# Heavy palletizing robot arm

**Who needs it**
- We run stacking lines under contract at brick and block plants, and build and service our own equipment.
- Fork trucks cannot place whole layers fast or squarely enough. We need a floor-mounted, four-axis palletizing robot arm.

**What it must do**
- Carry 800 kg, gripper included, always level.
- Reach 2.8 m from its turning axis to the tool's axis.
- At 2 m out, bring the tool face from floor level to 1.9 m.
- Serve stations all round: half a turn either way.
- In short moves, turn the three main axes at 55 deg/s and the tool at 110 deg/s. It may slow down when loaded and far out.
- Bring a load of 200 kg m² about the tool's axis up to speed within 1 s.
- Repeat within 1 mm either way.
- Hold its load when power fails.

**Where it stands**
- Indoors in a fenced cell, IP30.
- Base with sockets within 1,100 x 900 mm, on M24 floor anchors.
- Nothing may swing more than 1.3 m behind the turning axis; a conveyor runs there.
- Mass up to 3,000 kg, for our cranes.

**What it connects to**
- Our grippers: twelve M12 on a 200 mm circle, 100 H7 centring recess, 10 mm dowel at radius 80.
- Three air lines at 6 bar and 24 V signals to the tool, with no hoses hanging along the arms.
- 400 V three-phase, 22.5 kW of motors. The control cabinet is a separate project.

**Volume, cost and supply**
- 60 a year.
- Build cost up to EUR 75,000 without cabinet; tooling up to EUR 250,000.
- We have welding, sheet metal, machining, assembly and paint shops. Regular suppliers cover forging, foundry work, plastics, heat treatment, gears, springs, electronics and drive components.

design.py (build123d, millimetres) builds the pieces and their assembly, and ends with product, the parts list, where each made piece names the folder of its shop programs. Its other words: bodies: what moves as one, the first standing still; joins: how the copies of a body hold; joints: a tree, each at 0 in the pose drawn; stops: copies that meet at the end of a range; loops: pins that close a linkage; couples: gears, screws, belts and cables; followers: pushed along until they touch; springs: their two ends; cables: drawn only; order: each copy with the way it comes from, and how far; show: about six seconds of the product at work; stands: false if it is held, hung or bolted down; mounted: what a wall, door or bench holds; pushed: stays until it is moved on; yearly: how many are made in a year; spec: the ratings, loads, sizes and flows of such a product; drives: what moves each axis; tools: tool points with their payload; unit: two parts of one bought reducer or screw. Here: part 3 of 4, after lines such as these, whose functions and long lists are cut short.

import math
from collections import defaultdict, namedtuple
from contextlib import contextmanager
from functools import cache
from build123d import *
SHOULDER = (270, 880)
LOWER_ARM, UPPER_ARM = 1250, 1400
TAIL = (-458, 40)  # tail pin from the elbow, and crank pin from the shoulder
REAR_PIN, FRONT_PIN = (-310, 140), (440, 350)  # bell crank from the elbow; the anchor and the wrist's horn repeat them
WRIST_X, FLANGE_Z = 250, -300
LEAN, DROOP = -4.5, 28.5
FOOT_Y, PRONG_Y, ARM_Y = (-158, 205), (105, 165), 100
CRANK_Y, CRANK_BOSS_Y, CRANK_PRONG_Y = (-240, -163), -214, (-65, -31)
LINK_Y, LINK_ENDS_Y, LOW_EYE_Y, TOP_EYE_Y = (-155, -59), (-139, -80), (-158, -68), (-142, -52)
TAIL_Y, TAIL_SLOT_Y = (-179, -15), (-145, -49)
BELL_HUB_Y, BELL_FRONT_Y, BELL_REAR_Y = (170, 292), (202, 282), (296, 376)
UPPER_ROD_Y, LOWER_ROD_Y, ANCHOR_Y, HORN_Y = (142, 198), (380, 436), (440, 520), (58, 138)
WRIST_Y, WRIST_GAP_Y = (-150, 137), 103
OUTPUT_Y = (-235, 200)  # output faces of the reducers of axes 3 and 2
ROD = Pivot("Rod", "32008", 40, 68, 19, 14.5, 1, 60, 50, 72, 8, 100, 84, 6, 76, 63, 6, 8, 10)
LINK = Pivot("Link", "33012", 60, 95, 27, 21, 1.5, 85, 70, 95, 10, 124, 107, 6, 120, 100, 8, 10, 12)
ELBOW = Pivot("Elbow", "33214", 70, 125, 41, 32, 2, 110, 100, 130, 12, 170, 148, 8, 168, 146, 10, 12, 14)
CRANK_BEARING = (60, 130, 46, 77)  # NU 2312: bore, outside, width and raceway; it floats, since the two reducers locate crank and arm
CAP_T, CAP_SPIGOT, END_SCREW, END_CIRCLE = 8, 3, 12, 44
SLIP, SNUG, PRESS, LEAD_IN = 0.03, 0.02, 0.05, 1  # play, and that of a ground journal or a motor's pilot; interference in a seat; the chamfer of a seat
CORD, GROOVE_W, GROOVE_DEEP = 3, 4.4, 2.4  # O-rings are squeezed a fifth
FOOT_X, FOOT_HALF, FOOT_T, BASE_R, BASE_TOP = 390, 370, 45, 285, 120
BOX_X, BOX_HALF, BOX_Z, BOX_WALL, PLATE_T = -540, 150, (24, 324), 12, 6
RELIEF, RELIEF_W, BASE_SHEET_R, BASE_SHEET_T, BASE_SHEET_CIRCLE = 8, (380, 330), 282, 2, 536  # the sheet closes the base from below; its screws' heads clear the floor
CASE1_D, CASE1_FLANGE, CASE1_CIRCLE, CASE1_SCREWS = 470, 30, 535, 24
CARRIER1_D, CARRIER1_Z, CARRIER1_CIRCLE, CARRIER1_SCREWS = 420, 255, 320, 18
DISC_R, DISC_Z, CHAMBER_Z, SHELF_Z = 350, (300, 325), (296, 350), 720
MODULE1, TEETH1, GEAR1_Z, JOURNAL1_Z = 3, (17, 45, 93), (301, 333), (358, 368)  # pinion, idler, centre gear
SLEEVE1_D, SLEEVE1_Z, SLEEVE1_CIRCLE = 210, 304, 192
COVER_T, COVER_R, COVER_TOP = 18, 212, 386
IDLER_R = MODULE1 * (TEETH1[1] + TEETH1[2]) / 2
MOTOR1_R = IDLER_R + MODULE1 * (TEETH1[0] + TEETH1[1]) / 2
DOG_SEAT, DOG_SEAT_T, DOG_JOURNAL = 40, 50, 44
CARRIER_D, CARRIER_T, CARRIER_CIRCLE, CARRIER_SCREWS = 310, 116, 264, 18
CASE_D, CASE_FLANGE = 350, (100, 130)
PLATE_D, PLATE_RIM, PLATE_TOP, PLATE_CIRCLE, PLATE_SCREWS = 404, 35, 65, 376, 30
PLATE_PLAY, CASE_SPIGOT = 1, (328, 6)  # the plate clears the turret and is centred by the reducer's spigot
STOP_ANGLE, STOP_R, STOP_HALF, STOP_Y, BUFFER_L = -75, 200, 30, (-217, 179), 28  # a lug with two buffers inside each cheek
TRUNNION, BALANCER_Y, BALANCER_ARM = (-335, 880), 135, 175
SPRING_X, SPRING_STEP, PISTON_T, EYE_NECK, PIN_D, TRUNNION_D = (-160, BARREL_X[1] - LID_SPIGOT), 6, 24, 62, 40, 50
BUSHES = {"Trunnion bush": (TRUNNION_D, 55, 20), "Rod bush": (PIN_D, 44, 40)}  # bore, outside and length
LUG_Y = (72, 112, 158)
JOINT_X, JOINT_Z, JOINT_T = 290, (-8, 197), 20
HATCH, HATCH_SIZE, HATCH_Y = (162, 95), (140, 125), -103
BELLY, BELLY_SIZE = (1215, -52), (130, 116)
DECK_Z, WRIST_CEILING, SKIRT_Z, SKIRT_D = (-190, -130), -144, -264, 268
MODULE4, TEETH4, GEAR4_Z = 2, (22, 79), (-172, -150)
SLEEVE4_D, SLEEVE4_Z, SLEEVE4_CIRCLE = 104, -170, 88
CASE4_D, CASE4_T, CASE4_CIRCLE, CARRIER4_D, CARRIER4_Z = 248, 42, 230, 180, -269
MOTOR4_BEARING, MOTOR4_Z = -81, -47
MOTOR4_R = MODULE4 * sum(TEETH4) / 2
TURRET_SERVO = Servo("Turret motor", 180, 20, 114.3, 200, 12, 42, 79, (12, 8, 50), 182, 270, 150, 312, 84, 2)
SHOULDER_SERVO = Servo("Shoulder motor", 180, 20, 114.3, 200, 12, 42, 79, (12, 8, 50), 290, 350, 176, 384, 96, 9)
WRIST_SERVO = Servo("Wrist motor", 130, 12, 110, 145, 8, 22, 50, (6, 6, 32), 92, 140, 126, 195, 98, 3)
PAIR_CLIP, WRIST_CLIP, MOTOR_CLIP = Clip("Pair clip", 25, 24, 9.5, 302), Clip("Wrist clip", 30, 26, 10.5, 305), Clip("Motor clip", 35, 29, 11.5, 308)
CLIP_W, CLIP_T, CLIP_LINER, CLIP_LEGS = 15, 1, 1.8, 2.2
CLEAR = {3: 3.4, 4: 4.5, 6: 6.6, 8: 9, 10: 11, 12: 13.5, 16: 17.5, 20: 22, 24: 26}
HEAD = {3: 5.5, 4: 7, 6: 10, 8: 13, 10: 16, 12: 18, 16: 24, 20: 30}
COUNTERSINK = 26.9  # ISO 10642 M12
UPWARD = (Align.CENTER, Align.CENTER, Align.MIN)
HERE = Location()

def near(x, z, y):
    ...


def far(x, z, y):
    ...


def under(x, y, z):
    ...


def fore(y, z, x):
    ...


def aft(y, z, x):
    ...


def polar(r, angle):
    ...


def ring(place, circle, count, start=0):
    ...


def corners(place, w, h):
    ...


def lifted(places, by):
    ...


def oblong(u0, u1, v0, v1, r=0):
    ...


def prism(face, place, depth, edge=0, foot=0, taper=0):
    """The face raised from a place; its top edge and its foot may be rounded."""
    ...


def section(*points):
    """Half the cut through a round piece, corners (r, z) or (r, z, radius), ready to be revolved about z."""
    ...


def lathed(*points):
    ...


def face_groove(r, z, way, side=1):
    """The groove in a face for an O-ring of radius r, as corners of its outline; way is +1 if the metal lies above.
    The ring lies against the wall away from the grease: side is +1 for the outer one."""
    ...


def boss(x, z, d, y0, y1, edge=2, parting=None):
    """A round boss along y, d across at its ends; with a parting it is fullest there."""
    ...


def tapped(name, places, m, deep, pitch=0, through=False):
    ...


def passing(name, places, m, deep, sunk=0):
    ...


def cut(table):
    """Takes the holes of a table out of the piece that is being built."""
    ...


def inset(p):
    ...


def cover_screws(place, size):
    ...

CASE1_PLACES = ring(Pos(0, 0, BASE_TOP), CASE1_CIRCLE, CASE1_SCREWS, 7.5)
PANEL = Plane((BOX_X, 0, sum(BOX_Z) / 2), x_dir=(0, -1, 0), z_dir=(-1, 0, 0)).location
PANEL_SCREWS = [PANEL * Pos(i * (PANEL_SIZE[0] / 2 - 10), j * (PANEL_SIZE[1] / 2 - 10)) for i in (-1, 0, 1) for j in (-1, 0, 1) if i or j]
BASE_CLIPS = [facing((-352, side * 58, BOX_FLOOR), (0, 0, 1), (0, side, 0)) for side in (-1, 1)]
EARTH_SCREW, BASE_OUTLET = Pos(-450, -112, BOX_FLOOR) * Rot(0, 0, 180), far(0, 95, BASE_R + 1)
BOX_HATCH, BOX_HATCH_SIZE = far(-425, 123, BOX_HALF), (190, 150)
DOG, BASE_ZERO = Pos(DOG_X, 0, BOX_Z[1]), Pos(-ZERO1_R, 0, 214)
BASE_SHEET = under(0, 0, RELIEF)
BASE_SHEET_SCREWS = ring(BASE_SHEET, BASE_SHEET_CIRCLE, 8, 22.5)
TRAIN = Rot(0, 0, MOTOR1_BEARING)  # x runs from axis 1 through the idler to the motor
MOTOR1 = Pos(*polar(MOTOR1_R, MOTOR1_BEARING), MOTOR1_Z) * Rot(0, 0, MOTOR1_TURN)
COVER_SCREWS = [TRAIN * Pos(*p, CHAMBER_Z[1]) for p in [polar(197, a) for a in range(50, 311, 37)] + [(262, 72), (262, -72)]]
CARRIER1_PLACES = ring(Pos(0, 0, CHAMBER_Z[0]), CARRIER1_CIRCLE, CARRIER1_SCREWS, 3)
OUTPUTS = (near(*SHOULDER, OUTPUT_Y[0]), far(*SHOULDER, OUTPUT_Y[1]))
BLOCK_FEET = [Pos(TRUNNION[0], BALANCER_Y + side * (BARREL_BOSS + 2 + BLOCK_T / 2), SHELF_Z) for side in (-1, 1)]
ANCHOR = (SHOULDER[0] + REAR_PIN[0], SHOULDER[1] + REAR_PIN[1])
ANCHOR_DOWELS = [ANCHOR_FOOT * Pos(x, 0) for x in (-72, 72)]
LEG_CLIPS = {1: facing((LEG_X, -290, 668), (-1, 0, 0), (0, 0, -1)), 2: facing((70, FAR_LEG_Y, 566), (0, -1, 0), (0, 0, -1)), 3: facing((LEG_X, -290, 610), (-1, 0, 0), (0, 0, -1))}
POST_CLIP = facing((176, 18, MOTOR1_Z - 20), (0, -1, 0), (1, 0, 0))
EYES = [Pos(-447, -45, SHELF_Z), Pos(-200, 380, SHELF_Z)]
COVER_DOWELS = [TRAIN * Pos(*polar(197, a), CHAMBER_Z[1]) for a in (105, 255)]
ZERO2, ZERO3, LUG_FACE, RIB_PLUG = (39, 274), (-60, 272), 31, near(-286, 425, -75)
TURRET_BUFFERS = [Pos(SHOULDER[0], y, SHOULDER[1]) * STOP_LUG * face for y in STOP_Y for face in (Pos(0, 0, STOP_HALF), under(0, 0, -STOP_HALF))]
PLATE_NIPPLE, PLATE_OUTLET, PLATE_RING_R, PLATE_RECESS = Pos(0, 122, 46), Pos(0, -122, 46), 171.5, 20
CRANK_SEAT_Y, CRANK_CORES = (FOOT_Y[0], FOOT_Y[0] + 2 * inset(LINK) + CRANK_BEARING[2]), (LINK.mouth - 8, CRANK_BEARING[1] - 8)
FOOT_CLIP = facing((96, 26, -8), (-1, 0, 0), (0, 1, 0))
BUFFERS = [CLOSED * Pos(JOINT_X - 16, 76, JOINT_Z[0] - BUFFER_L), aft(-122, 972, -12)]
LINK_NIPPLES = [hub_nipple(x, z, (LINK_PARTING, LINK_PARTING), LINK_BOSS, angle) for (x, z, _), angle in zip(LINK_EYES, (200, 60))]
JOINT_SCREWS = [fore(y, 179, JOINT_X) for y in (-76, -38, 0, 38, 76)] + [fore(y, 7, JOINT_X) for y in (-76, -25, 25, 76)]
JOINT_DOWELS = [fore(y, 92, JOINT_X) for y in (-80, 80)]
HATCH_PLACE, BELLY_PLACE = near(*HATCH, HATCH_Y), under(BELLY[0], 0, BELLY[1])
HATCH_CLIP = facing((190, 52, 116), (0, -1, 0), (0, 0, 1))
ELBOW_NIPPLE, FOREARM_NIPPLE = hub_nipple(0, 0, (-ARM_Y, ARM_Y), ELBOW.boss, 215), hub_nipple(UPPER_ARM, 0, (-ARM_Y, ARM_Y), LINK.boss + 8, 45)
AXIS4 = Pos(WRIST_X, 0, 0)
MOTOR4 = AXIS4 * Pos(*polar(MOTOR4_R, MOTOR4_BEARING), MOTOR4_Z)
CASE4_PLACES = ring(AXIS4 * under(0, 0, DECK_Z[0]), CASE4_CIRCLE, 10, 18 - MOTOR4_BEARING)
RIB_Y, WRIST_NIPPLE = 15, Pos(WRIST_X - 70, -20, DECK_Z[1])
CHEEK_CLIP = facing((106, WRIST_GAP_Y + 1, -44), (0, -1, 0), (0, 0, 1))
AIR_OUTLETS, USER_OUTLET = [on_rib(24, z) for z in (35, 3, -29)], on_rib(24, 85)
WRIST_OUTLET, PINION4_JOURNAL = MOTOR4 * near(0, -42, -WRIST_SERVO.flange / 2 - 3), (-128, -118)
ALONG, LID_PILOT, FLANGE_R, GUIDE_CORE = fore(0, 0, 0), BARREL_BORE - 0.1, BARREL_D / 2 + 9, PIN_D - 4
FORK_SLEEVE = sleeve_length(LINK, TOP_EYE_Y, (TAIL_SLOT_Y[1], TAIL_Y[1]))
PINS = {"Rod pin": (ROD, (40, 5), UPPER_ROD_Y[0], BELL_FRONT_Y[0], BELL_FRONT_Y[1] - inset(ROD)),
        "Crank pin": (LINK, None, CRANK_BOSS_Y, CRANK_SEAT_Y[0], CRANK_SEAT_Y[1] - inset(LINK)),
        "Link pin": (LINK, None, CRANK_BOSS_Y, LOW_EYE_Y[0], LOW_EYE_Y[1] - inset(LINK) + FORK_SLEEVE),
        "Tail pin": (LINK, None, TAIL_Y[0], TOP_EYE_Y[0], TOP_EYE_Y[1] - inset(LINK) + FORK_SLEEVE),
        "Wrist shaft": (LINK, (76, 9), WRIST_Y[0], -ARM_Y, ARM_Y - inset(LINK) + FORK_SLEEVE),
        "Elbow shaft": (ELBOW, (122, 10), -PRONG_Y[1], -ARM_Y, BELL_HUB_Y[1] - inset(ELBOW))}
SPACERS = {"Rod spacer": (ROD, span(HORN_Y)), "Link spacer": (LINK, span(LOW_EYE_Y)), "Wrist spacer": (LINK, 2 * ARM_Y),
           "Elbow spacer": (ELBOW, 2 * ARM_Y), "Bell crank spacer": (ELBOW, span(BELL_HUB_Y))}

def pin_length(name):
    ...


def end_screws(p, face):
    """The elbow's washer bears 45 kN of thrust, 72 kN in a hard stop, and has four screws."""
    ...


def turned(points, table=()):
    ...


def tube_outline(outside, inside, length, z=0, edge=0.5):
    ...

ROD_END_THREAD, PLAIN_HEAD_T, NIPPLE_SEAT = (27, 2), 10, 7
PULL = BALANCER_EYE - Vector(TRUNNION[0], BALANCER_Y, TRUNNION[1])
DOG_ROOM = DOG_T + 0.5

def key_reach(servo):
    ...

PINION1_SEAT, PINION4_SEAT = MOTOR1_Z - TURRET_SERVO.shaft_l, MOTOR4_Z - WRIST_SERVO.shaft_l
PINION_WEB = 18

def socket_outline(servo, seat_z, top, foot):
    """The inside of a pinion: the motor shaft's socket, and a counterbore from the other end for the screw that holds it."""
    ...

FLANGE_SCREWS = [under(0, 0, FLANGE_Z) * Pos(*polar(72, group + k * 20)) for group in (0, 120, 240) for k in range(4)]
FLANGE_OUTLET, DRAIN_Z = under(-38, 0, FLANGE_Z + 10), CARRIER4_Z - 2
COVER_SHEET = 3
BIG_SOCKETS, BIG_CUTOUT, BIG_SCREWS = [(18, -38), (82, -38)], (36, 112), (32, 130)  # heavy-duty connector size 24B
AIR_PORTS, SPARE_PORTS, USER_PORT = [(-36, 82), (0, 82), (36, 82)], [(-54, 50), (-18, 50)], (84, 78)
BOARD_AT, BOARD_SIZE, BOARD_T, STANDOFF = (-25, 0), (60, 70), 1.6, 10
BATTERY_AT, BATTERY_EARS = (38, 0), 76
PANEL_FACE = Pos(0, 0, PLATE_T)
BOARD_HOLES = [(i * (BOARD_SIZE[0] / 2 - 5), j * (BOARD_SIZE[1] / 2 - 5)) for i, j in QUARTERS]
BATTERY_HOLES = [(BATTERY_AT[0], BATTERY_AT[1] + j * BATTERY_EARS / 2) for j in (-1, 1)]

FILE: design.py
# ---- Bought: motors ----
def motor_outline(width, servo, fins=0):
    """Across a motor: a square whose corners are relieved for the flange screws, with cooling grooves in its sides."""
    with BuildSketch() as across:
        RectangleRounded(width, width, width / 5)
        with PolarLocations(servo.circle / 2 + 6, 4, 45):
            Circle(HEAD[servo.screw] / 2 + 10, mode=Mode.SUBTRACT)
        if fins:
            with PolarLocations(width / 2, 4), GridLocations(0, width / 2 / fins, 1, fins):
                Rectangle(14 if fins > 3 else 6, width / 4 / fins, mode=Mode.SUBTRACT)
    return across.sketch


def core_r(servo):
    return round(0.28 * servo.flange)


def make_motor_stator(servo):
    with BuildPart() as stator:
        with BuildSketch():
            RectangleRounded(servo.flange, servo.flange, servo.flange / 12)
            with PolarLocations(servo.circle / 2, 4, 45):
                Circle(CLEAR[servo.screw] / 2, mode=Mode.SUBTRACT)
        extrude(amount=servo.flange_t)
        extrude(motor_outline(servo.flange - 2, servo), amount=servo.flange_t + 16)
        extrude(motor_outline(servo.flange - 4, servo, servo.fins), amount=servo.stator)
        extrude(Pos(0, 0, servo.stator - 12) * motor_outline(servo.flange - 2, servo), amount=12)
        revolve(section((0, -5), (servo.spigot / 2 - 1, -5), ((servo.spigot - SNUG) / 2, -4), ((servo.spigot - SNUG) / 2, 0), (0, 0)), Axis.Z)
        r, core = servo.shaft / 2 + 3.05, core_r(servo) + 0.5
        revolve(section((0, -5), (r, -5), (r, 25), (core, 25), (core, servo.stator), (0, servo.stator)), Axis.Z, mode=Mode.SUBTRACT)
    return stator.part


def make_motor_rotor(servo):
    r, core, (w, h, length) = servo.shaft / 2, core_r(servo), servo.key
    disc = (servo.stator + servo.brake) / 2
    with BuildPart() as rotor:
        revolve(section((0, -servo.shaft_l), (r - 1, -servo.shaft_l), (r - 0.01, 1 - servo.shaft_l), (r - 0.01, -3), (r + 3, -3), (r + 3, 25.1), (core, 25.1), (core, servo.stator - 0.1),
                        (15, servo.stator - 0.1), (15, disc - 4), (core, disc - 4), (core, disc + 4), (15, disc + 4), (15, servo.brake - 1), (5, servo.brake - 1),
                        (5, servo.brake + 14), (28, servo.brake + 14), (28, servo.brake + 16), (0, servo.brake + 16)), Axis.Z)
        add(key_place(servo) * make_key(servo), mode=Mode.SUBTRACT)
        cut([tapped("end screw", [under(0, 0, -servo.shaft_l)], servo.screw, 28)])
    return rotor.part


def key_place(servo):
    return Pos(servo.shaft / 2 - servo.key[1] * 0.6, 0, -10 - servo.key[2] / 2) * Rot(0, 90, 0)


def make_key(servo):
    with BuildPart() as key:
        with BuildSketch():
            SlotOverall(servo.key[2], servo.key[0])
        extrude(amount=servo.key[1])
    return key.part


POWER_PLUG, SMALL_PLUG, SOCKET_L = 40, 23, 14
PLUG_PITCH = {POWER_PLUG: 1.5, SMALL_PLUG: 1}


def power_socket(servo):
    return fore(0, (servo.stator + servo.brake) / 2, servo.brake_w / 2 + 4), POWER_PLUG if servo.flange > 150 else SMALL_PLUG


def encoder_socket(servo):
    return fore(0, servo.brake + 17, servo.encoder_d / 2 + 4), SMALL_PLUG


def socket_stub(place, d):
    return place * lathed((0, -15), (d / 2 + 4, -15), (d / 2 + 4, 0), (d / 2, 0), (d / 2, SOCKET_L), (0, SOCKET_L))


def make_motor_brake(servo):
    core, disc = core_r(servo) + 1, (servo.stator + servo.brake) / 2
    with BuildPart() as brake:
        with BuildSketch(Plane.XY.offset(servo.stator)):
            RegularPolygon(servo.brake_w / 2, 8, major_radius=False, rotation=22.5)
            fillet(vertices(), 14)
        extrude(amount=servo.brake - servo.stator)
        chamfer(brake.faces().sort_by(Axis.Z)[-1].edges(), 5)
        with Locations(*ring(Pos(0, 0, servo.brake), servo.brake_w - 28, 4, 45)):
            Cylinder(5, 8)
        add(socket_stub(*power_socket(servo)))
        revolve(section((0, servo.stator), (15.05, servo.stator), (15.05, disc - 4.3), (core, disc - 4.3), (core, disc + 4.3), (15.05, disc + 4.3), (15.05, servo.brake), (0, servo.brake)), Axis.Z, mode=Mode.SUBTRACT)
    return brake.part


def make_motor_encoder(servo):
    r, z = servo.encoder_d / 2 - 8 * (servo.encoder_d > servo.brake_w - 40), servo.brake
    with BuildPart() as encoder:
        revolve(section((5.1, z), (r, z), (r - 1, servo.encoder, 6), (0, servo.encoder), (0, z + 20), (31, z + 20), (31, z + 10), (5.1, z + 10)), Axis.Z)
        if servo is SHOULDER_SERVO:
            add(prism(oblong(-r, r, -r, r, 14), Pos(0, 0, z), servo.encoder - z, 4) - lathed((0, z), (r - 8, z), (r - 8, servo.encoder - 8), (0, servo.encoder - 8)))
        add(socket_stub(*encoder_socket(servo)))
    return encoder.part


def plug_outlet(d):
    return Pos(d + 6, 0, SOCKET_L + d / 2 + 8) * Rot(0, 90, 0)


def make_plug(d):
    """A keyed right-angle plug with a coupling nut."""
    top = SOCKET_L + d + 8
    with BuildPart() as plug:
        revolve(section((d / 2, 0), (d / 2 + 4, 0), (d / 2 + 4, SOCKET_L + 4), (d / 2, SOCKET_L + 5), (d / 2, top, d / 4), (0, top), (0, SOCKET_L), (d / 2, SOCKET_L)), Axis.Z)
        add(plug_outlet(d) * lathed((0, -d - 6), (d / 2 - 2, -d - 6), (d / 2 - 2, -14), (d / 2, -14), (d / 2, -3), (d / 2 - 3, 0), (0, 0)))
    return plug.part


# ---- Bought: cycloidal reducers ----
def thread_list(table):
    """The tapped holes of a bought piece, for the parts list."""
    return [{"male": False, "d": h.steps[0][0], "pitch": h.pitch, "from": list(p.position), "to": list((p * Pos(0, 0, -h.steps[0][1])).position)}
            for h in table if h.kind == "tap" for p in h.places]


# O-rings lie between the grease and the screws that pass it: radii on the cases and the carriers
CASE1_RING_R, RING1_R, RING_R, INNER_RING_R, CASE4_RING_R, RING4_R = 246.5, 191.5, 146.5, 116.5, 104.5, 56.5


def make_turret_reducer_case():
    r, z = CASE1_D / 2 - SLIP, BASE_TOP
    return turned([(CARRIER1_D / 2 + 0.05, z - 20), (r - 1, z - 20), (r, z - 19), (r, z), *face_groove(CASE1_RING_R, z, 1), (BASE_R - 1, z), (BASE_R - 1, z + CASE1_FLANGE, 2),
                   (r, z + CASE1_FLANGE), (r, 240), (CARRIER1_D / 2 + 0.05, 240),
                   (CARRIER1_D / 2 + 0.05, 190), (195, 190), (195, 140), (CARRIER1_D / 2 + 0.05, 140)], [passing("case screws", lifted(CASE1_PLACES, CASE1_FLANGE), 12, CASE1_FLANGE + 1)])


CARRIER1_THREADS = [tapped("turret screws", lifted(CARRIER1_PLACES, CARRIER1_Z - CHAMBER_Z[0]), 16, 32)]
SLEEVE1_THREADS = [tapped("gear screws", ring(Pos(0, 0, SLEEVE1_Z), SLEEVE1_CIRCLE, 6), 8, 18)]


def make_turret_reducer_carrier():
    r, s = CARRIER1_D / 2 - SLIP, SLEEVE1_D / 2 + 0.05
    return turned([(56, 102), (r, 102), (r, 139.9), (194.9, 139.9), (194.9, 190.1), (r, 190.1), (r, CARRIER1_Z - 1), (r - 1, CARRIER1_Z), *face_groove(RING1_R, CARRIER1_Z, -1)[::-1],
                   (s, CARRIER1_Z), (s, 215), (s + 8, 215), (s + 8, 200), (56, 200)], CARRIER1_THREADS)


def make_turret_reducer_input():
    r = SLEEVE1_D / 2
    return turned([(56, 200.1), (r + 7.9, 200.1), (r + 7.9, 214.9), (r, 214.9), (r, SLEEVE1_Z - 0.5), (r - 0.5, SLEEVE1_Z), (80, SLEEVE1_Z), (80, 215), (56, 215)], SLEEVE1_THREADS)


def make_shoulder_reducer_case():
    (z0, z1), r, flange = CASE_FLANGE, CASE_D / 2 - SLIP, PLATE_D / 2 - 0.5
    spigot, top = (CASE_SPIGOT[0] - 2 * SLIP) / 2, z1 + CASE_SPIGOT[1]
    return turned([(148.05, 14), (r - 1, 14), (r, 15), (r, z0), (flange, z0), (flange, z1), (spigot, z1), (spigot, top, -1), (150, top),
                   (148.05, CARRIER_T), (148.05, 85), (143, 85), (143, 45), (148.05, 45)],
                  [passing("case screws", ring(Pos(0, 0, z1), PLATE_CIRCLE, PLATE_SCREWS), 12, z1 - z0 + 1)])


CARRIER_PLACES = ring(Pos(0, 0, CARRIER_T), CARRIER_CIRCLE, CARRIER_SCREWS, 10)
INPUT_Z = CASE_FLANGE[1] + PLATE_TOP


def make_shoulder_reducer_carrier():
    r = CARRIER_D / 2 - SLIP
    return turned([(0, 0), *face_groove(INNER_RING_R, 0, 1, -1), *face_groove(RING_R, 0, 1), (r - 1, 0), (r, 1), (r, 12), (148, 12), (148, 44.9),
                   (142.9, 44.9), (142.9, 85.1), (148, 85.1), (148, CARRIER_T), (31, CARRIER_T), (31, 100), (20.1, 100), (20.1, 62), (0, 62)],
                  [passing("carrier screws", CARRIER_PLACES, 16, CARRIER_T + 1)])


def make_shoulder_reducer_input():
    servo, top = SHOULDER_SERVO, INPUT_Z - 7
    seat_z = INPUT_Z - servo.shaft_l
    with BuildPart() as gear:
        revolve(section((19, 68), (20, 69), (20, 104), (29, 104), (30, 106), (30, top), *socket_outline(servo, seat_z, top, 68)), Axis.Z)
        extrude(Pos(0, 0, seat_z + 14) * oblong(0, key_reach(servo), -servo.key[0] / 2, servo.key[0] / 2), amount=servo.shaft_l, dir=(0, 0, 1), mode=Mode.SUBTRACT)
    return gear.part


CARRIER4_THREADS = [tapped("flange screws", lifted(FLANGE_SCREWS, FLANGE_Z - CARRIER4_Z), 10, 20)]
SLEEVE4_THREADS = [tapped("gear screws", ring(Pos(0, 0, SLEEVE4_Z), SLEEVE4_CIRCLE, 6), 6, 15)]


def make_wrist_reducer_case():
    z, r, bore = DECK_Z[0], CASE4_D / 2, CARRIER4_D / 2 + 0.05
    return turned([(bore, z + 7), (99, z + 7), (100 - SLIP, z + 6), (100 - SLIP, z), *face_groove(CASE4_RING_R, z, -1), (r, z), (r, z - CASE4_T), (104, z - CASE4_T),
                   (104, -260), (bore, -260), (bore, -236), (85, -236), (85, -210), (bore, -210)],
                  [passing("case screws", lifted([AXIS4.inverse() * p for p in CASE4_PLACES], CASE4_T), 10, CASE4_T + 1)])


def make_wrist_reducer_carrier():
    r, s = CARRIER4_D / 2, SLEEVE4_D / 2 + 0.05
    return turned([(27, CARRIER4_Z), *face_groove(RING4_R, CARRIER4_Z, 1), (r - 1, CARRIER4_Z), (r, CARRIER4_Z + 1), (r, -236.1), (84.9, -236.1), (84.9, -209.9), (r, -209.9), (r, -186),
                   (s, -186), (s, -205), (s + 5, -205), (s + 5, -215), (27, -215)], CARRIER4_THREADS)


def make_wrist_reducer_input():
    r = SLEEVE4_D / 2
    return turned([(27, -214.9), (r + 4.9, -214.9), (r + 4.9, -205.1), (r, -205.1), (r, SLEEVE4_Z - 0.5), (r - 0.5, SLEEVE4_Z), (27, SLEEVE4_Z)], SLEEVE4_THREADS)


# ---- Bought: bearings, seals and small parts ----
TAPERS = {"32008": (13.856, 12.358), "33012": (12.5, 11.3), "33214": (15.5, 13.6)}  # the outer raceway's and the rollers' angle to the axis
ROD_ROLLER, ROD_ROLLERS = 6.6, 22


def roller_cone(p):
    """How far the rollers stand from the apex of the raceways' cones, and its height."""
    lean = math.radians(TAPERS[p.bearing][1])
    reach = (p.bore + p.outer) / 4 / math.sin(lean)
    return reach, 0.47 * p.width - reach * math.cos(lean)


def make_taper_outer_ring(p):
    slope, apex = math.tan(math.radians(TAPERS[p.bearing][0])), roller_cone(p)[1]
    with BuildPart() as cup:
        Cylinder(p.outer / 2, p.cup, align=UPWARD)
        fillet(cup.edges().filter_by(GeomType.CIRCLE).sort_by(Axis.Z)[0], min(p.corner, 1.5))
        Cone(0.04 - apex * slope, 0.04 + (p.cup - apex) * slope, p.cup, align=UPWARD, mode=Mode.SUBTRACT)
    return cup.part


def make_rod_inner_ring():
    """The inner ring with its rollers and their cage."""
    (angle, lean), (reach, apex), w = TAPERS[ROD.bearing], roller_cone(ROD), ROD.width
    half = math.radians(angle - lean)
    slope, long, low, high = math.tan(math.radians(lean) - half), 0.68 * w, 0.13 * w, 0.81 * w
    r_low, r_high = (low - apex) * slope + 0.05, (high - apex) * slope + 0.05
    cage, flare = (ROD.bore + ROD.outer) / 4 + 0.2 * ROD_ROLLER, 0.41 * w * math.tan(math.radians(lean))
    with BuildPart() as cone:
        with Locations((0, 0, (low + high) / 2)):
            Cone(cage - flare, cage + flare, 0.82 * w)
            Cone(cage - flare - 0.12 * ROD_ROLLER, cage + flare - 0.12 * ROD_ROLLER, 0.82 * w, mode=Mode.SUBTRACT)
        with Locations(*[Rot(0, 0, 360 * k / ROD_ROLLERS) * Pos(0, 0, apex) * Rot(0, lean, 0) * Pos(0, 0, reach) for k in range(ROD_ROLLERS)]):
            Cone((reach - long / 2) * math.tan(half), (reach + long / 2) * math.tan(half), long)
        revolve(section((ROD.bore / 2, 0), (r_low + 0.12 * ROD_ROLLER, 0), (r_low + 0.12 * ROD_ROLLER, low), (r_low, low), (r_high, high),
                        (r_high + 0.35 * ROD_ROLLER, high), (r_high + 0.35 * ROD_ROLLER, w), (ROD.bore / 2, w, ROD.corner)), Axis.Z)
    return cone.part


def make_taper_inner_ring(p):
    """The outside of the inner ring, its rollers and their cage."""
    slope, apex = math.tan(math.radians(TAPERS[p.bearing][0])), roller_cone(p)[1]
    low, high, nose, rib = 0.13 * p.width, 0.81 * p.width, p.bore / 2 + 0.12 * (p.outer - p.bore), (p.bore + p.outer) / 4
    return turned([(p.bore / 2, 0), (nose, 0), (nose, low), ((low - apex) * slope, low), ((high - apex) * slope, high), (rib, high), (rib, p.width), (p.bore / 2, p.width, p.corner)])


def make_crank_outer_ring():
    """The outer ring with its rollers between two ribs."""
    (_, outer, width, raceway), roller, rib = CRANK_BEARING, 18, 7
    r = raceway / 2 + roller
    with BuildPart() as race:
        revolve(section((r - 4, 0), (outer / 2, 0, 2), (outer / 2, width, 2), (r - 4, width), (r - 4, width - rib), (r, width - rib), (r, rib), (r - 4, rib)), Axis.Z)
        with Locations((0, 0, width / 2)), PolarLocations(r - roller / 2 + 0.04, 13):
            Cylinder(roller / 2, width - 2 * rib + 1)
    return race.part


def make_crank_inner_ring():
    bore, _, width, raceway = CRANK_BEARING
    return turned([(bore / 2, 0, 2), (raceway / 2, 0, -1), (raceway / 2, width, -1), (bore / 2, width, 2)])


IDLER_BEARING = (25, 52, 15)
THIN_BEARINGS = {"Small ring bearing": (60, 78, 10, 4.5, 28), "Large ring bearing": (150, 176, 13, 6.5, 46)}  # bore, outside, width, ball, balls


def make_idler_ring(outer):
    bore, outside, width = IDLER_BEARING
    split = bore + 0.32 * (outside - bore)
    return turned(tube_outline(outside, split + 0.1, width, edge=0.3) if outer else tube_outline(split, bore, width, edge=0.3))


def make_thin_ring(name, outer):
    bore, outside, width, ball, _ = THIN_BEARINGS[name]
    pitch = (bore + outside) / 2
    a, b = (pitch + 0.6 * ball, outside) if outer else (bore, pitch - 0.6 * ball)
    with BuildPart() as race:
        with BuildSketch(Plane.XZ) as profile:
            with Locations(((a + b) / 4, width / 2)):
                Rectangle((b - a) / 2, width)
            chamfer(profile.vertices(), 0.04 * width)
            with Locations((pitch / 2, width / 2)):
                Circle(0.52 * ball, mode=Mode.SUBTRACT)
        revolve(axis=Axis.Z)
    return race.part


def make_thin_balls(name):
    """The balls in their cage."""
    bore, outside, width, ball, count = THIN_BEARINGS[name]
    r = (bore + outside) / 4
    with BuildPart() as balls:
        with BuildSketch(Plane.XZ), Locations((r, width / 2 + 0.2 * ball)):
            Rectangle(0.35 * ball, 0.8 * ball)
        revolve(axis=Axis.Z)
        with Locations((0, 0, width / 2)), PolarLocations(r, count):
            Sphere(ball / 2)
    return balls.part


SEALS = {"Rod seal": (ROD.land, ROD.mouth, ROD.seal), "Link seal": (LINK.land, LINK.mouth, LINK.seal), "Elbow seal": (ELBOW.land, ELBOW.mouth, ELBOW.seal), "Input seal": (60, 80, 8)}


def make_seal(name):
    shaft, bore, w = SEALS[name]
    r, h = shaft / 2 - SLIP / 2, (bore - shaft + SLIP) / 2
    shell = [(0.93, 0), (1, 0.1), (1, 0.9), (0.93, 1), (0.76, 1), (0.72, 0.95), (0.72, 0.28)]
    lip = [(0.3, 0.28), (0.25, 0.42), (0.36, 0.6), (0.36, 0.88), (0.23, 0.95), (0, 0.72), (0.2, 0.28), (0.22, 0)]
    return turned([(r + a * h, b * w) for a, b in shell] + [(r + a * w, b * w) for a, b in lip])


O_RINGS = {f"{name} O ring": (2 * r - CORD, CORD) for name, r in (("Base", CASE1_RING_R), ("Turret", RING1_R), ("Shoulder", RING_R), ("Hub", INNER_RING_R), ("Plate", PLATE_RING_R),
                                                           ("Wrist", CASE4_RING_R), ("Flange", RING4_R))}

def make_o_ring(name):
    bore, cord = O_RINGS[name]
    with BuildPart() as o_ring:
        Torus((bore + cord) / 2, cord / 2)
    return o_ring.part


def make_bush(name):
    bore, outside, length = BUSHES[name]
    return turned(tube_outline(outside, bore + 0.06, length, edge=0.4))


def make_rod_end():
    """Until it is pinned, its collar rests on the lid and holds the springs' preload."""
    r = ROD_END_THREAD[0] / 2
    with BuildPart() as eye:
        add(boss(0, 0, 80, -16, 16))
        add(ALONG * lathed((0, -EYE_NECK - 42), (r, -EYE_NECK - 42, -1), (r, -EYE_NECK), (27, -EYE_NECK), (27, -50), (15, -34), (0, -34)))
        Box(4 * EYE_NECK, 41, 100, mode=Mode.INTERSECT)
        add(far(0, 0, 0) * lathed((0, -17), (26, -17), (30.05, 0, 20), (26, 17), (0, 17)), mode=Mode.SUBTRACT)
    return eye.part


def make_rod_end_ball():
    w = (LUG_Y[2] - LUG_Y[1]) / 2 - 0.1
    with BuildPart() as ball:
        add(far(0, 0, 0) * lathed((PIN_D / 2, -w), (25, -w), (25.95, -17), (30, 0, 20), (25.95, 17), (25, w), (PIN_D / 2, w)))
    return ball.part


KEY_SIZE = {3: 2.5, 4: 3, 6: 5, 8: 6, 10: 8, 12: 10, 16: 14, 20: 17}


def hexagon(across, z, height, turn=0):
    with BuildPart() as bar:
        with BuildSketch(Plane.XY.offset(z)):
            RegularPolygon(across / 2, 6, major_radius=False, rotation=turn)
        extrude(amount=height)
    return bar.part


def make_screw(m, length):
    with BuildPart() as screw:
        revolve(section((0, -length), (m / 2 - 0.6, -length), (m / 2, 0.6 - length), (m / 2, 0), (HEAD[m] / 2, 0), (HEAD[m] / 2, 0.9 * m), (HEAD[m] / 2 - 0.1 * m, m), (0, m)), Axis.Z)
        add(hexagon(KEY_SIZE[m], 0.45 * m, m), mode=Mode.SUBTRACT)
    return screw.part


def make_end_screw():
    with BuildPart() as screw:
        revolve(section((0, -35), (4.8, -35), (6, -33.8), (6, 6 - COUNTERSINK / 2), (COUNTERSINK / 2, 0), (0, 0)), Axis.Z)
        add(hexagon(8, -5.3, 6), mode=Mode.SUBTRACT)
    return screw.part


NUTS = {"Lock nut": (10, 16, 8.4, 3), "Union nut": (16, 24, 8, 0), "Socket nut": (20, 30, 10, 0)}  # thread, across flats, height, and the insert's collar


def make_nut(name):
    m, across, height, collar = NUTS[name]
    with BuildPart() as nut:
        add(hexagon(across, 0, height))
        if collar:
            revolve(section((0, height), (across / 2 - 0.5, height), (across / 2 - 0.5, height + collar, 1.1), (0, height + collar)), Axis.Z)
        Cylinder(m / 2, 4 * height, mode=Mode.SUBTRACT)
    return nut.part


WASHER_M6 = 1.6


def make_washer():
    return turned([(3.2, 0), (6, 0), (6, WASHER_M6), (3.2, WASHER_M6)])


PLUGS = {"Grease plug": (10, 8, 5), "Cap plug": (6, 6, 3)}  # thread, length and key


def make_screw_plug(name):
    m, length, key = PLUGS[name]
    with BuildPart() as plug:
        revolve(section((0, -length), (m / 2, -length, -0.6), (m / 2, 0), (0, 0)), Axis.Z)
        add(hexagon(key, -length / 2, length), mode=Mode.SUBTRACT)
    return plug.part


def make_port_plug():
    with BuildPart() as plug:
        revolve(section((0, -12), (8, -12, -1), (8, -2.25), (6.8, -2.25), (6.8, 0), (10.5, 0), (10.5, 3, -0.5), (0, 3)), Axis.Z)
        add(hexagon(8, -4.5, 8), mode=Mode.SUBTRACT)
    return plug.part


LUG_T, LUG_END = 2, Pos(20.5, 0, 3.4) * Rot(0, 90, 0)


def make_earth_lug():
    with BuildPart() as lug:
        with BuildSketch():
            Circle(5.5)
            with Locations((6, 0)):
                Rectangle(12, 6)
            Circle(3.2, mode=Mode.SUBTRACT)
        extrude(amount=LUG_T)
        add(LUG_END * lathed((0, -11), (1.5, -11), (3.35, -9), (3.35, 0), (2.4, 0), (2.4, -8), (0, -8)))
    return lug.part


def make_clip_band(clip):
    r, bend, end = clip.d / 2 + CLIP_LINER + CLIP_T / 2, 2, clip.screw + CLIP_W / 2
    centre, upper = r + CLIP_T / 2, CLIP_LEGS - CLIP_T / 2
    fall = math.degrees(math.asin((centre - upper - bend) / (r + bend)))
    knee = polar(r + bend, fall)[0]
    with BuildPart() as band:
        with BuildLine(Plane.XZ) as path:
            Line((end, CLIP_T / 2), (0, CLIP_T / 2))
            CenterArc((0, centre), r, -90, -270 - fall)
            CenterArc((knee, upper + bend), bend, 180 - fall, 90 + fall)
            Line((knee, upper), (end, upper))
        with BuildSketch(Plane(origin=(end, 0, CLIP_T / 2), x_dir=(0, 1, 0), z_dir=(-1, 0, 0))):
            Rectangle(CLIP_W, CLIP_T)
        sweep(path=path.line)
        with Locations((clip.screw, 0)):
            Cylinder(3.2, 10, mode=Mode.SUBTRACT)
        fillet(band.edges().filter_by(Axis.Z).group_by(Axis.X)[-1], 0.4 * CLIP_W)
    return band.part


def clip_height(clip):
    return clip.d / 2 + CLIP_LINER + CLIP_T


def make_clip_liner(clip):
    with BuildPart() as liner:
        with BuildSketch(Plane.YZ) as channel:
            with Locations((0, (CLIP_T + CLIP_LINER - 0.8) / 2)):
                Rectangle(CLIP_W + 2.4, CLIP_T + CLIP_LINER + 0.8)
            with Locations((0, CLIP_T / 2)):
                Rectangle(CLIP_W + 0.1, CLIP_T + 0.1, mode=Mode.SUBTRACT)
            with Locations((0, -0.5)):
                Rectangle(CLIP_W - 4, 1.2, mode=Mode.SUBTRACT)
        extrude(amount=clip.run)
        revolve(channel.sketch, axis=Axis((0, 0, clip_height(clip)), (0, 1, 0)), revolution_arc=clip.arc)
        split(bisect_by=Plane.XY)
    return liner.part


def make_dowel(d, length):
    return turned([(0, 0), (d / 2, 0, -d / 10), (d / 2, length, -d / 10), (0, length)])


def make_eye_bolt():
    with BuildPart() as bolt:
        revolve(section((0, -30), (8.5, -30), (10, -28.5), (10, 0), (20, 0), (20, 6), (5, 14), (0, 14)), Axis.Z)
        with Locations(Location((0, 0, 35), (90, 0, 0))):
            Torus(28, 8)
    return bolt.part


def make_grease_nipple():
    with BuildPart() as nipple:
        revolve(section((0, -5.5), (2.4, -5.5), (3, -4.9), (3, 3), (2.45, 4.4), (2.45, 5.8), (3.25, 6.8), (3.25, 7.9), (1.6, 10.5), (0, 10.5)), Axis.Z)
        add(hexagon(7, 0, 3, 30))
        with Locations((0, 0, 10.5)):
            Cylinder(1, 1, mode=Mode.SUBTRACT)
        with Locations((0, 0, 9.6)):
            Sphere(0.9)
        with Locations((0, 0, -5.5)):
            Cylinder(1.25, 8.5, align=UPWARD, mode=Mode.SUBTRACT)
    return nipple.part


def make_buffer():
    return turned([(0, -20), (4, -20), (4, 0), (20, 0), (19, BUFFER_L, 5), (0, BUFFER_L)])


AIR_PORT_D = 16.662


def make_air_union():
    """A bulkhead union: a G3/8 port outside, a push-in socket for a 10 mm hose inside."""
    with BuildPart() as union:
        revolve(section((0, -24), (7, -24), (8, -23), (8, 0), (11, 0), (11, 22), (0, 22)), Axis.Z)
        add(hexagon(24, 0, 9))
        revolve(section((0, -24), (3.5, -24), (3.5, 10), (AIR_PORT_D / 2, 10), (AIR_PORT_D / 2, 22), (0, 22)), Axis.Z, mode=Mode.SUBTRACT)
    return union.part


def make_user_socket():
    with BuildPart() as socket:
        revolve(section((0, -22), (9, -22), (10, -21), (10, 0), (15, 0), (15, 12), (18, 12), (18, 30, 3), (0, 30)), Axis.Z)
        add(hexagon(32, 0, 6))
    return socket.part


def make_big_socket():
    w, h = BIG_CUTOUT
    with BuildPart() as socket:
        with BuildSketch():
            RectangleRounded(w + 8, h + 28, 4)
            with GridLocations(*BIG_SCREWS, 2, 2):
                Circle(CLEAR[4] / 2, mode=Mode.SUBTRACT)
        extrude(amount=5)
        add(prism(oblong(-w / 2 - 2, w / 2 + 2, -h / 2 - 2, h / 2 + 2, 6), Pos(0, 0, 0), 26))
        add(prism(oblong(1 - w / 2, w / 2 - 1, 1 - h / 2, h / 2 - 1, 3), Pos(0, 0, -20), 20))
        add(prism(oblong(2 - w / 2, w / 2 - 2, 2 - h / 2, h / 2 - 2, 3), Pos(0, 0, 12), 20), mode=Mode.SUBTRACT)
        with Locations((0, 0, 12)), GridLocations(12, 12, 2, 8):
            Cylinder(1.5, 9, align=UPWARD)
    return socket.part


def make_standoff():
    with BuildPart() as standoff:
        Cylinder(3.245, STANDOFF, align=UPWARD)
        chamfer(standoff.edges().filter_by(GeomType.CIRCLE), 0.44)
        add(hexagon(5.5, 0, STANDOFF, 30), mode=Mode.INTERSECT)
        revolve(section((0, -6), (1.2, -6), (1.5, -5.7), (1.5, -0.75), (1.175, -0.75), (1.175, 0), (0, 0)), Axis.Z)
        with Locations((0, 0, STANDOFF - 6)):
            Cylinder(1.5, 6, align=UPWARD, mode=Mode.SUBTRACT)
    return standoff.part


def make_battery():
    with BuildPart() as pack:
        with BuildSketch():
            RectangleRounded(34, BATTERY_EARS + 12, 4)
            with GridLocations(0, BATTERY_EARS, 1, 2):
                Circle(CLEAR[3] / 2, mode=Mode.SUBTRACT)
        extrude(amount=3)
        add(prism(oblong(-17, 17, -29, 29, 3), Pos(0, 0, 0), 19, 2))
    return pack.part


LOWER = Pos(SHOULDER[0], 0, SHOULDER[1]) * Rot(0, LEAN, 0)
CRANK = Pos(SHOULDER[0], 0, SHOULDER[1]) * Rot(0, DROOP, 0)


def pinned(frame, at, tilt=0):
    return Pos((frame * Pos(at[0], 0, at[1])).position) * Rot(0, tilt, 0)


BELL = pinned(LOWER, (0, LOWER_ARM))
UPPER = BELL * Rot(0, DROOP, 0)
WRIST = pinned(UPPER, (UPPER_ARM, 0))
DRIVE_LINK = pinned(CRANK, TAIL, LEAN)
LOWER_ROD = pinned(HERE, ANCHOR, LEAN)
UPPER_ROD = pinned(BELL, FRONT_PIN, DROOP)
FRONT_HALF = UPPER_ROD * Pos(UPPER_ARM, sum(UPPER_ROD_Y), 0) * Rot(0, 0, 180)
BARREL = Pos(TRUNNION[0], BALANCER_Y, TRUNNION[1]) * Rot(0, -math.degrees(math.atan2(PULL.Z, PULL.X)), 0)
HAND = WRIST * AXIS4
MOTORS = {1: MOTOR1, 2: OUTPUTS[1] * Pos(0, 0, INPUT_Z) * Rot(0, 0, 90), 3: OUTPUTS[0] * Pos(0, 0, INPUT_Z) * Rot(0, 0, -90), 4: WRIST * MOTOR4}
SERVOS = {1: TURRET_SERVO, 2: SHOULDER_SERVO, 3: SHOULDER_SERVO, 4: WRIST_SERVO}

# ---- The fitter's sequence: it gives each copy its place, its body and its step ----
PLACES, BODIES, JOINS, ORDER, UNITS, OUTLETS = defaultdict(list), defaultdict(list), [], [[]], {}, {}
UP = (0, 0, 1)


def axis_of(place):
    return [round(v, 6) for v in place.z_axis.direction]


def lay(piece, body, *places):
    names = [f"{piece}-{len(PLACES[piece]) + k + 1}" for k in range(len(places))]
    PLACES[piece] += places
    BODIES[body] += names
    return names


def put(names, way=None, travel=0):
    ORDER[-1].append({"put": names, "from": list(way), "travel": travel} if way else {"put": names})


def fit(piece, body, places, travel, way=None, press=None, onward=()):
    """One step for copies that come in along their own axis, or the way given; onward are the moves from there to the open."""
    names, way = lay(piece, body, *places), way or axis_of(places[0])
    put(names, way, travel)
    if onward:
        ORDER[-1][-1] = {"put": names, "path": [[round(v * travel, 3) for v in way], *onward]}
    JOINS.extend([name, press, "press"] for name in names if press)
    return names[0]


def begin(piece, body, place):
    put(names := lay(piece, body, place))
    return names[0]


def screws(m, length, body, places, onward=()):
    fit(f"Screw M{m}x{length}", body, places, length + 5, onward=onward)


@contextmanager
def aside(name, way=None, travel=0, path=None):
    """What is fitted inside is built on the bench, and then comes in as one."""
    ORDER.append([])
    yield
    steps = ORDER.pop()
    ORDER[-1] += [{"group": name, "steps": steps}, {"put": [f"@{name}"], **({"path": path} if path else {"from": list(way), "travel": travel})}]


def fit_bearings(p, housing, body, pin_body, mouths, spacer, sealed):
    """A pair of taper roller bearings with their spacer, and a seal in the mouths that get no cap; its lip points outward, so that spent grease gets past."""
    for k, mouth in enumerate(mouths):
        place = mouth * Pos(0, 0, -inset(p) - p.width)
        if k:
            fit(spacer, pin_body, [mouths[0] * under(0, 0, -inset(p) - p.width)], SPACERS[spacer][1], axis_of(mouth))
        outer, inner = lay(f"{p.name} bearing outer ring", body, place) + lay(f"{p.name} bearing inner ring", pin_body, place)
        put([outer, inner], axis_of(mouth), 45)
        JOINS.append([outer, housing, "press"])
    for mouth in mouths[:sealed]:
        fit(f"{p.name} seal", body, [mouth * Pos(0, 0, -p.seal)], 20, press=housing)


def mouths_of(frame, at, ys, pin_side=near):
    pair = [frame * near(*at, ys[0]), frame * far(*at, ys[1])]
    return pair if pin_side is near else pair[::-1]


def fit_pin(name, body, head):
    p = PINS[name][0]
    fit(name, body, [head], pin_length(name) + 5)
    screws(p.head_screw, {6: 20, 8: 25, 10: 30}[p.head_screw], body, ring(head * Pos(0, 0, p.head_t), p.head_circle, 4, 45))


def fit_end(name, body, head, cap_body, mouth, centre="Grease nipple", cap=None):
    """The washer and screws that clamp the inner rings and their spacer, and the cap over them."""
    p, end = PINS[name][0], head * under(0, 0, -pin_length(name) - 1)
    cap = cap or p
    fit(f"{p.name} washer", body, [end], 20)
    fit("End screw", body, end_screws(p, end * Pos(0, 0, p.washer)), 40)
    fit(f"{cap.name} cap", cap_body, [mouth], 15)
    screws(cap.cap_screw, {6: 20, 8: 25}[cap.cap_screw], cap_body, ring(mouth * Pos(0, 0, CAP_T), cap.cap_circle, 4, 45))
    fit(centre, cap_body, [mouth * Pos(0, 0, CAP_T)], 10)


def fit_fork(name, body, head, mouth):
    """Bearings between two seals have their nipple on the housing, so the cap's hole is plugged."""
    fit_pin(name, body, head)
    fit("Fork sleeve", body, [head * under(0, 0, FORK_SLEEVE - pin_length(name) - 1)], FORK_SLEEVE + 20)
    fit_end(name, body, head, body, mouth, "Cap plug")


def fit_clip(clip, body, screw, onward=()):
    """The place is that of its screw, with x pointing away from the bundle."""
    names = [lay(f"{clip.name} {part}", body, screw * Pos(-clip.screw, 0))[0] for part in ("band", "liner")]
    ORDER[-1].append({"put": names, "path": [[20 * v for v in axis_of(screw)], *onward]})
    fit("Washer", body, [screw * Pos(0, 0, CLIP_LEGS)], 18, onward=onward)
    screws(6, 10, body, [screw * Pos(0, 0, CLIP_LEGS + WASHER_M6)], onward)


def fit_rings(name, place, way, outer_body, inner_body, outer_on=None, inner_on=None, travel=25):
    outer, inner = lay(f"{name} outer ring", outer_body, place) + lay(f"{name} inner ring", inner_body, place)
    balls = lay(f"{name} balls", inner_body, place) if name in THIN_BEARINGS else []
    put([outer, inner, *balls], way, travel)
    JOINS.extend([part, on, "press"] for part, on in ((outer, outer_on), (inner, inner_on)) if on)


def fit_motor(axis, body, pinion, pinion_place, seat_z, travel, journal=None):
    """The pinion gets its bearing and goes on the keyed shaft first; then the motor is set on its spigot and its plugs are screwed on."""
    servo, place, rotor = SERVOS[axis], MOTORS[axis], f"rotor {axis}"
    shaft, way = pinion_place * Pos(0, 0, seat_z + servo.shaft_l), axis_of(place)
    with aside(f"motor {axis}", way, travel):
        parts = [lay(f"{servo.name} {part}", on, at)[0] for part, on, at in (("stator", body, place), ("rotor", rotor, shaft), ("brake", body, place), ("encoder", body, place))]
        put(parts)
        fit(f"Key {servo.key[0]}", rotor, [shaft * key_place(servo)], 12)
        with aside(f"pinion {axis}", [-v for v in way], servo.shaft_l + 5):
            gear = begin(pinion, rotor, pinion_place)
            if journal:
                fit_rings("Small ring bearing", pinion_place * Pos(0, 0, journal[0]), (0, 0, -1), body, rotor, inner_on=gear, travel=80)
        fit(f"Screw M{servo.screw}x40", rotor, [pinion_place * under(0, 0, seat_z - PINION_WEB)], 200 if axis == 1 else 110)
    screws(servo.screw, {12: 40, 8: 25}[servo.screw] - 5 * (axis == 1), body, ring(place * Pos(0, 0, servo.flange_t), servo.circle, 4, 45))
    for lead, (socket, d), spin in zip(("power", "encoder"), (power_socket(servo), encoder_socket(servo)), {1: (90, 90), 4: (0, 90)}.get(axis, (0, -90))):
        plug = place * socket * Rot(0, 0, spin)
        fit("Power plug" if d == POWER_PLUG else "Small plug", body, [plug], SOCKET_L + 6)
        OUTLETS[axis, lead] = plug * plug_outlet(d)
    UNITS[f"motor {axis}"], UNITS[f"pinion {axis}"] = parts[:2], gear


def fit_base():
    base = begin("Base", "base", HERE)
    fit("Base sheet", "base", [BASE_SHEET], 20)
    screws(4, 10, "base", lifted(BASE_SHEET_SCREWS, BASE_SHEET_T))
    fit("Base tube", "base", [HERE], 60, press=base)
    with aside("reducer 1", UP, 320):
        put(lay("Turret reducer case", "base", HERE) + lay("Turret reducer carrier", "turret", HERE) + lay("Turret reducer input", "input 1", TRAIN))
        fit("Base O ring", "base", [under(0, 0, BASE_TOP + GROOVE_DEEP / 2)], 30)
    fit("Grease plug", "base", [BASE_OUTLET], 15)
    screws(12, 50, "base", lifted(CASE1_PLACES, CASE1_FLANGE))
    fit("Turret O ring", "turret", [Pos(0, 0, CARRIER1_Z - GROOVE_DEEP / 2)], 160)
    outside, door = PANEL * PANEL_FACE, [[0, 0, 30], [-260, 0, 0]]
    for clip, screw in zip((MOTOR_CLIP, WRIST_CLIP), BASE_CLIPS):
        fit_clip(clip, "base", screw, door)
    fit("Earth lug", "base", [EARTH_SCREW], 10, onward=door)
    fit("Washer", "base", [EARTH_SCREW * Pos(0, 0, LUG_T)], 10, onward=door)
    screws(6, 10, "base", [EARTH_SCREW * Pos(0, 0, LUG_T + WASHER_M6)], door)
    with aside("connector plate", axis_of(PANEL), 60):
        begin("Connector plate", "base", PANEL)
        fit("Big socket", "base", [outside * Pos(*p) for p in BIG_SOCKETS], 30)
        screws(4, 10, "base", [c for p in BIG_SOCKETS for c in corners(outside * Pos(*p, 5), *BIG_SCREWS)])
        fit("Air union", "base", [outside * Pos(*p) for p in AIR_PORTS], 30)
        fit("Union nut", "base", [PANEL * under(*p, 0) for p in AIR_PORTS], 25)
        fit("Port plug", "base", [outside * Pos(*p) for p in SPARE_PORTS], 20)
        fit("User socket", "base", [outside * Pos(*USER_PORT)], 30)
        fit("Socket nut", "base", [PANEL * under(*USER_PORT, 0)], 25)
    screws(6, 14, "base", lifted(PANEL_SCREWS, PLATE_T))
    with aside("battery cover", axis_of(BOX_HATCH), 40):
        begin("Battery cover", "base", BOX_HATCH)
        posts = [BOX_HATCH * under(BOARD_AT[0] + x, BOARD_AT[1] + y, 0) for x, y in BOARD_HOLES]
        fit("Standoff", "base", posts, 10)
        fit("Battery board", "base", [BOX_HATCH * under(*BOARD_AT, -STANDOFF)], 10)
        screws(3, 6, "base", lifted(posts, STANDOFF + BOARD_T))
        fit("Battery", "base", [BOX_HATCH * under(*BATTERY_AT, 0)], 10)
        screws(3, 8, "base", [BOX_HATCH * under(*p, -3) for p in BATTERY_HOLES])
    screws(6, 14, "base", lifted(cover_screws(BOX_HATCH, BOX_HATCH_SIZE), PLATE_T))
    fit("Stop dog", "stop dog", [DOG], 50)
    fit("Stop pin", "base", [DOG * Pos(0, 0, DOG_ROOM)], DOG_ROOM + DOG_SEAT_T + 20, press=base)


def fit_turret():
    fit("Turret", "turret", [HERE], 260)
    screws(16, 50, "turret", lifted(CARRIER1_PLACES, -17))
    with aside("centre gear", UP, 110):
        fit_rings("Large ring bearing", Pos(0, 0, CHAMBER_Z[1]), UP, "turret", "input 1", inner_on=begin("Turret gear", "input 1", TRAIN))
    screws(8, 45, "input 1", ring(TRAIN * Pos(0, 0, GEAR1_Z[1]), SLEEVE1_CIRCLE, 6))
    idler = TRAIN * Pos(IDLER_R, 0)
    pin = fit("Idler pin", "turret", [idler], 80)
    with aside("idler", UP, 70):
        wheel = begin("Idler", "idler", idler)
        for z, way in ((GEAR1_Z[0], (0, 0, -1)), (GEAR1_Z[1] - 15, UP)):
            fit_rings("Idler bearing", idler * Pos(0, 0, z), way, "idler", "turret", wheel, pin)
    fit("Idler spacer", "turret", [idler], 40)
    fit("Dowel", "turret", lifted(COVER_DOWELS + ANCHOR_DOWELS, -15), 25, press="Turret-1")
    with aside("gear cover", path=[[0, 0, 60], [-15, 0, 0], [0, 0, 800]]):
        cover = begin("Motor pedestal", "turret", HERE)
        fit("Elbow seal", "turret", [under(0, 0, COVER_TOP)], 20, UP, cover)
        fit("Grease nipple", "turret", [TRAIN * Pos(-140, 0, CHAMBER_Z[1] + COVER_T)], 10)
        fit_clip(WRIST_CLIP, "turret", POST_CLIP)
    heads = lifted(COVER_SCREWS, COVER_T)
    screws(8, 30, "turret", heads[:-2], [[0, 0, 120], [0, -20, 800]])
    screws(8, 30, "turret", heads[-2:-1], [[44, 72, 0], [0, 0, 900]])
    screws(8, 30, "turret", heads[-1:], [[-51, 69, 0], [0, 0, 900]])
    for screw in LEG_CLIPS.values():
        fit_clip(PAIR_CLIP, "turret", screw)
    fit_motor(1, "turret", "Turret pinion", TRAIN * Pos(MOTOR1_R, 0), PINION1_SEAT, 270, JOURNAL1_Z)
    fit("Large dowel", "turret", lifted(BLOCK_FEET, -20), 25, press="Turret-1")
    fit("Grease plug", "turret", [RIB_PLUG], 15)
    for place in TURRET_BUFFERS:
        fit("Buffer", "turret", [place], 25)
    fit("Eye bolt", "turret", [eye * Rot(0, 0, 50) for eye in EYES], 40)


def fit_shoulder():
    with aside("lower arm", UP, 500):
        arm = begin("Lower arm", "lower arm", LOWER)
        mouths, head = mouths_of(LOWER, (0, 0), CRANK_SEAT_Y), CRANK * near(0, 0, CRANK_BOSS_Y)
        fit_rings("Crank bearing", mouths[1] * Pos(0, 0, -inset(LINK) - CRANK_BEARING[2]), (0, 1, 0), "lower arm", "crank", arm, travel=70)
        fit("Link seal", "lower arm", [mouths[0] * Pos(0, 0, -LINK.seal)], 20, press=arm)
        fit("Crank", "crank", [CRANK], 140, (0, -1, 0))
        fit_pin("Crank pin", "crank", head)
        fit_end("Crank pin", "crank", head, "lower arm", mouths[1], cap=ELBOW)
        for place in BUFFERS:
            fit("Buffer", "lower arm", [LOWER * place], 30)
        fit_clip(WRIST_CLIP, "lower arm", LOWER * FOOT_CLIP, [[-40, 0, 0], [0, 0, -250]])
    for axis, output, link, hub in ((2, OUTPUTS[1], "lower arm", LOWER * far(0, 0, OUTPUT_Y[1])), (3, OUTPUTS[0], "crank", CRANK * near(0, 0, OUTPUT_Y[0]))):
        way, plate = axis_of(output), output * Pos(0, 0, CASE_FLANGE[1])
        with aside(f"reducer {axis}", way, 180):
            unit = lay("Shoulder reducer case", "turret", output) + lay("Shoulder reducer carrier", link, hub)
            put(unit)
            for name in ("Shoulder O ring", "Hub O ring"):
                fit(name, link, [hub * Pos(0, 0, GROOVE_DEEP / 2)], 10, [-v for v in way])
        UNITS[f"reducer {axis}"] = unit[1]
        screws(16, 140, link, [hub * p for p in CARRIER_PLACES])
        with aside(f"plate {axis}", way, 50):
            name = begin("Shoulder plate", "turret", plate)
            fit("Plate O ring", "turret", [plate * under(0, 0, GROOVE_DEEP / 2)], 10)
        screws(12, 70, "turret", ring(plate * Pos(0, 0, PLATE_RIM - 13), PLATE_CIRCLE, PLATE_SCREWS))
        fit("Input seal", "turret", [plate * under(0, 0, PLATE_TOP - 22)], 35, way, name)
        fit("Grease nipple", "turret", [plate * PLATE_NIPPLE], 10)
        fit("Grease plug", "turret", [plate * PLATE_OUTLET], 15)
        fit_motor(axis, "turret", "Shoulder reducer input", output, INPUT_Z - SHOULDER_SERVO.shaft_l, 140)


def fit_upper_arm():
    with aside("upper arm", axis_of(LOWER * Rot(0, 20, 0)), 400):
        housing = begin("Elbow housing", "upper arm", UPPER)
        fit_bearings(ELBOW, housing, "upper arm", "lower arm", mouths_of(UPPER, (0, 0), (-ARM_Y, ARM_Y)), "Elbow spacer", 2)
        fit("Dowel", "upper arm", lifted([UPPER * p for p in JOINT_DOWELS], -15), 25, press=housing)
        forearm = fit("Forearm", "upper arm", [UPPER], 40, axis_of(UPPER * ALONG))
        screws(12, 40, "upper arm", lifted([UPPER * p for p in JOINT_SCREWS], JOINT_T))
        fit_bearings(LINK, forearm, "upper arm", "wrist", mouths_of(UPPER, (UPPER_ARM, 0), (-ARM_Y, ARM_Y)), "Wrist spacer", 2)
        for place in (ELBOW_NIPPLE, FOREARM_NIPPLE):
            fit("Grease nipple", "upper arm", [UPPER * place], 10)
        fit_clip(WRIST_CLIP, "upper arm", UPPER * HATCH_CLIP, [[-28, 0, 14], [0, -200, 0]])
        for name, place, size in (("Elbow cover", HATCH_PLACE, HATCH_SIZE), ("Forearm cover", BELLY_PLACE, BELLY_SIZE)):
            fit(name, "upper arm", [UPPER * place], 10)
            screws(6, 12, "upper arm", lifted(cover_screws(UPPER * place, size), COVER_SHEET))
    head = LOWER * near(0, LOWER_ARM, -PRONG_Y[1])
    fit_pin("Elbow shaft", "lower arm", head)
    fit("Elbow sleeve", "lower arm", [LOWER * far(0, LOWER_ARM, ARM_Y - inset(ELBOW))], 190)
    with aside("bell crank", (0, 1, 0), 120):
        bell = begin("Bell crank", "bell crank", BELL)
        fit_bearings(ELBOW, bell, "bell crank", "lower arm", mouths_of(BELL, (0, 0), BELL_HUB_Y), "Bell crank spacer", 1)
        fit_bearings(ROD, bell, "bell crank", "lower rod", mouths_of(BELL, REAR_PIN, BELL_REAR_Y, far), "Rod spacer", 1)
        fit_bearings(ROD, bell, "bell crank", "upper rod", mouths_of(BELL, FRONT_PIN, BELL_FRONT_Y), "Rod spacer", 1)
    fit_end("Elbow shaft", "lower arm", head, "bell crank", BELL * far(0, 0, BELL_HUB_Y[1]))
    with aside("drive link", axis_of(LOWER * aft(0, 0, 0)), 300):
        link = begin("Drive link", "drive link", DRIVE_LINK)
        fit_bearings(LINK, link, "drive link", "crank", mouths_of(DRIVE_LINK, (0, 0), LOW_EYE_Y), "Link spacer", 2)
        fit_bearings(LINK, link, "drive link", "upper arm", mouths_of(DRIVE_LINK, (0, LOWER_ARM), TOP_EYE_Y), "Link spacer", 2)
        for place in LINK_NIPPLES:
            fit("Grease nipple", "drive link", [DRIVE_LINK * place], 10)
    fit_fork("Link pin", "crank", CRANK * near(*TAIL, CRANK_BOSS_Y), CRANK * far(*TAIL, CRANK_PRONG_Y[1]))
    fit_fork("Tail pin", "upper arm", UPPER * near(*TAIL, TAIL_Y[0]), UPPER * far(*TAIL, TAIL_Y[1]))


def fit_wrist():
    down, mesh = (0, 0, -1), HAND * Rot(0, 0, MOTOR4_BEARING)
    with aside("wrist", axis_of(UPPER * ALONG), 250):
        housing = begin("Wrist housing", "wrist", WRIST)
        fit_bearings(ROD, housing, "wrist", "upper rod", mouths_of(WRIST, FRONT_PIN, HORN_Y, far), "Rod spacer", 1)
        fit("Rod seal", "wrist", [HAND * under(0, 0, WRIST_CEILING + 20)], 150, down, housing)
        with aside("reducer 4", down, 140):
            put(lay("Wrist reducer case", "wrist", HAND) + lay("Wrist reducer carrier", "flange", HAND) + lay("Wrist reducer input", "input 4", mesh))
            with aside("wrist gear", UP, 20):
                fit_rings("Small ring bearing", HAND * Pos(0, 0, WRIST_CEILING), UP, "wrist", "input 4", inner_on=begin("Wrist gear", "input 4", mesh))
            screws(6, 25, "input 4", ring(mesh * Pos(0, 0, GEAR4_Z[1] - 7), SLEEVE4_CIRCLE, 6))
            fit("Wrist O ring", "wrist", [HAND * Pos(0, 0, DECK_Z[0] - GROOVE_DEEP / 2)], 70)
        screws(10, 60, "wrist", lifted([WRIST * p for p in CASE4_PLACES], CASE4_T))
        fit("Flange O ring", "flange", [HAND * Pos(0, 0, CARRIER4_Z + GROOVE_DEEP / 2)], 10, down)
        with aside("flange", down, 170):
            fit("Wrist tube", "flange", [HAND], 30, press=begin("Tool flange", "flange", HAND))
        screws(10, 35, "flange", lifted([HAND * p for p in FLANGE_SCREWS], -11))
        fit("Grease plug", "flange", [HAND * FLANGE_OUTLET], 25)
        fit_clip(WRIST_CLIP, "wrist", WRIST * CHEEK_CLIP, [[-250, 0, 0]])
        fit("Air union", "wrist", [WRIST * p for p in AIR_OUTLETS], 30)
        fit("User socket", "wrist", [WRIST * USER_OUTLET], 30)
        fit_motor(4, "wrist", "Wrist pinion", mesh * Pos(MOTOR4_R, 0) * Rot(0, 0, 180 / TEETH4[0]), PINION4_SEAT, 140, PINION4_JOURNAL)
        fit("Grease nipple", "wrist", [WRIST * WRIST_NIPPLE], 10)
        fit("Grease plug", "wrist", [WRIST * WRIST_OUTLET], 15)
    fit_fork("Wrist shaft", "wrist", WRIST * near(0, 0, WRIST_Y[0]), WRIST * far(0, 0, WRIST_Y[1]))
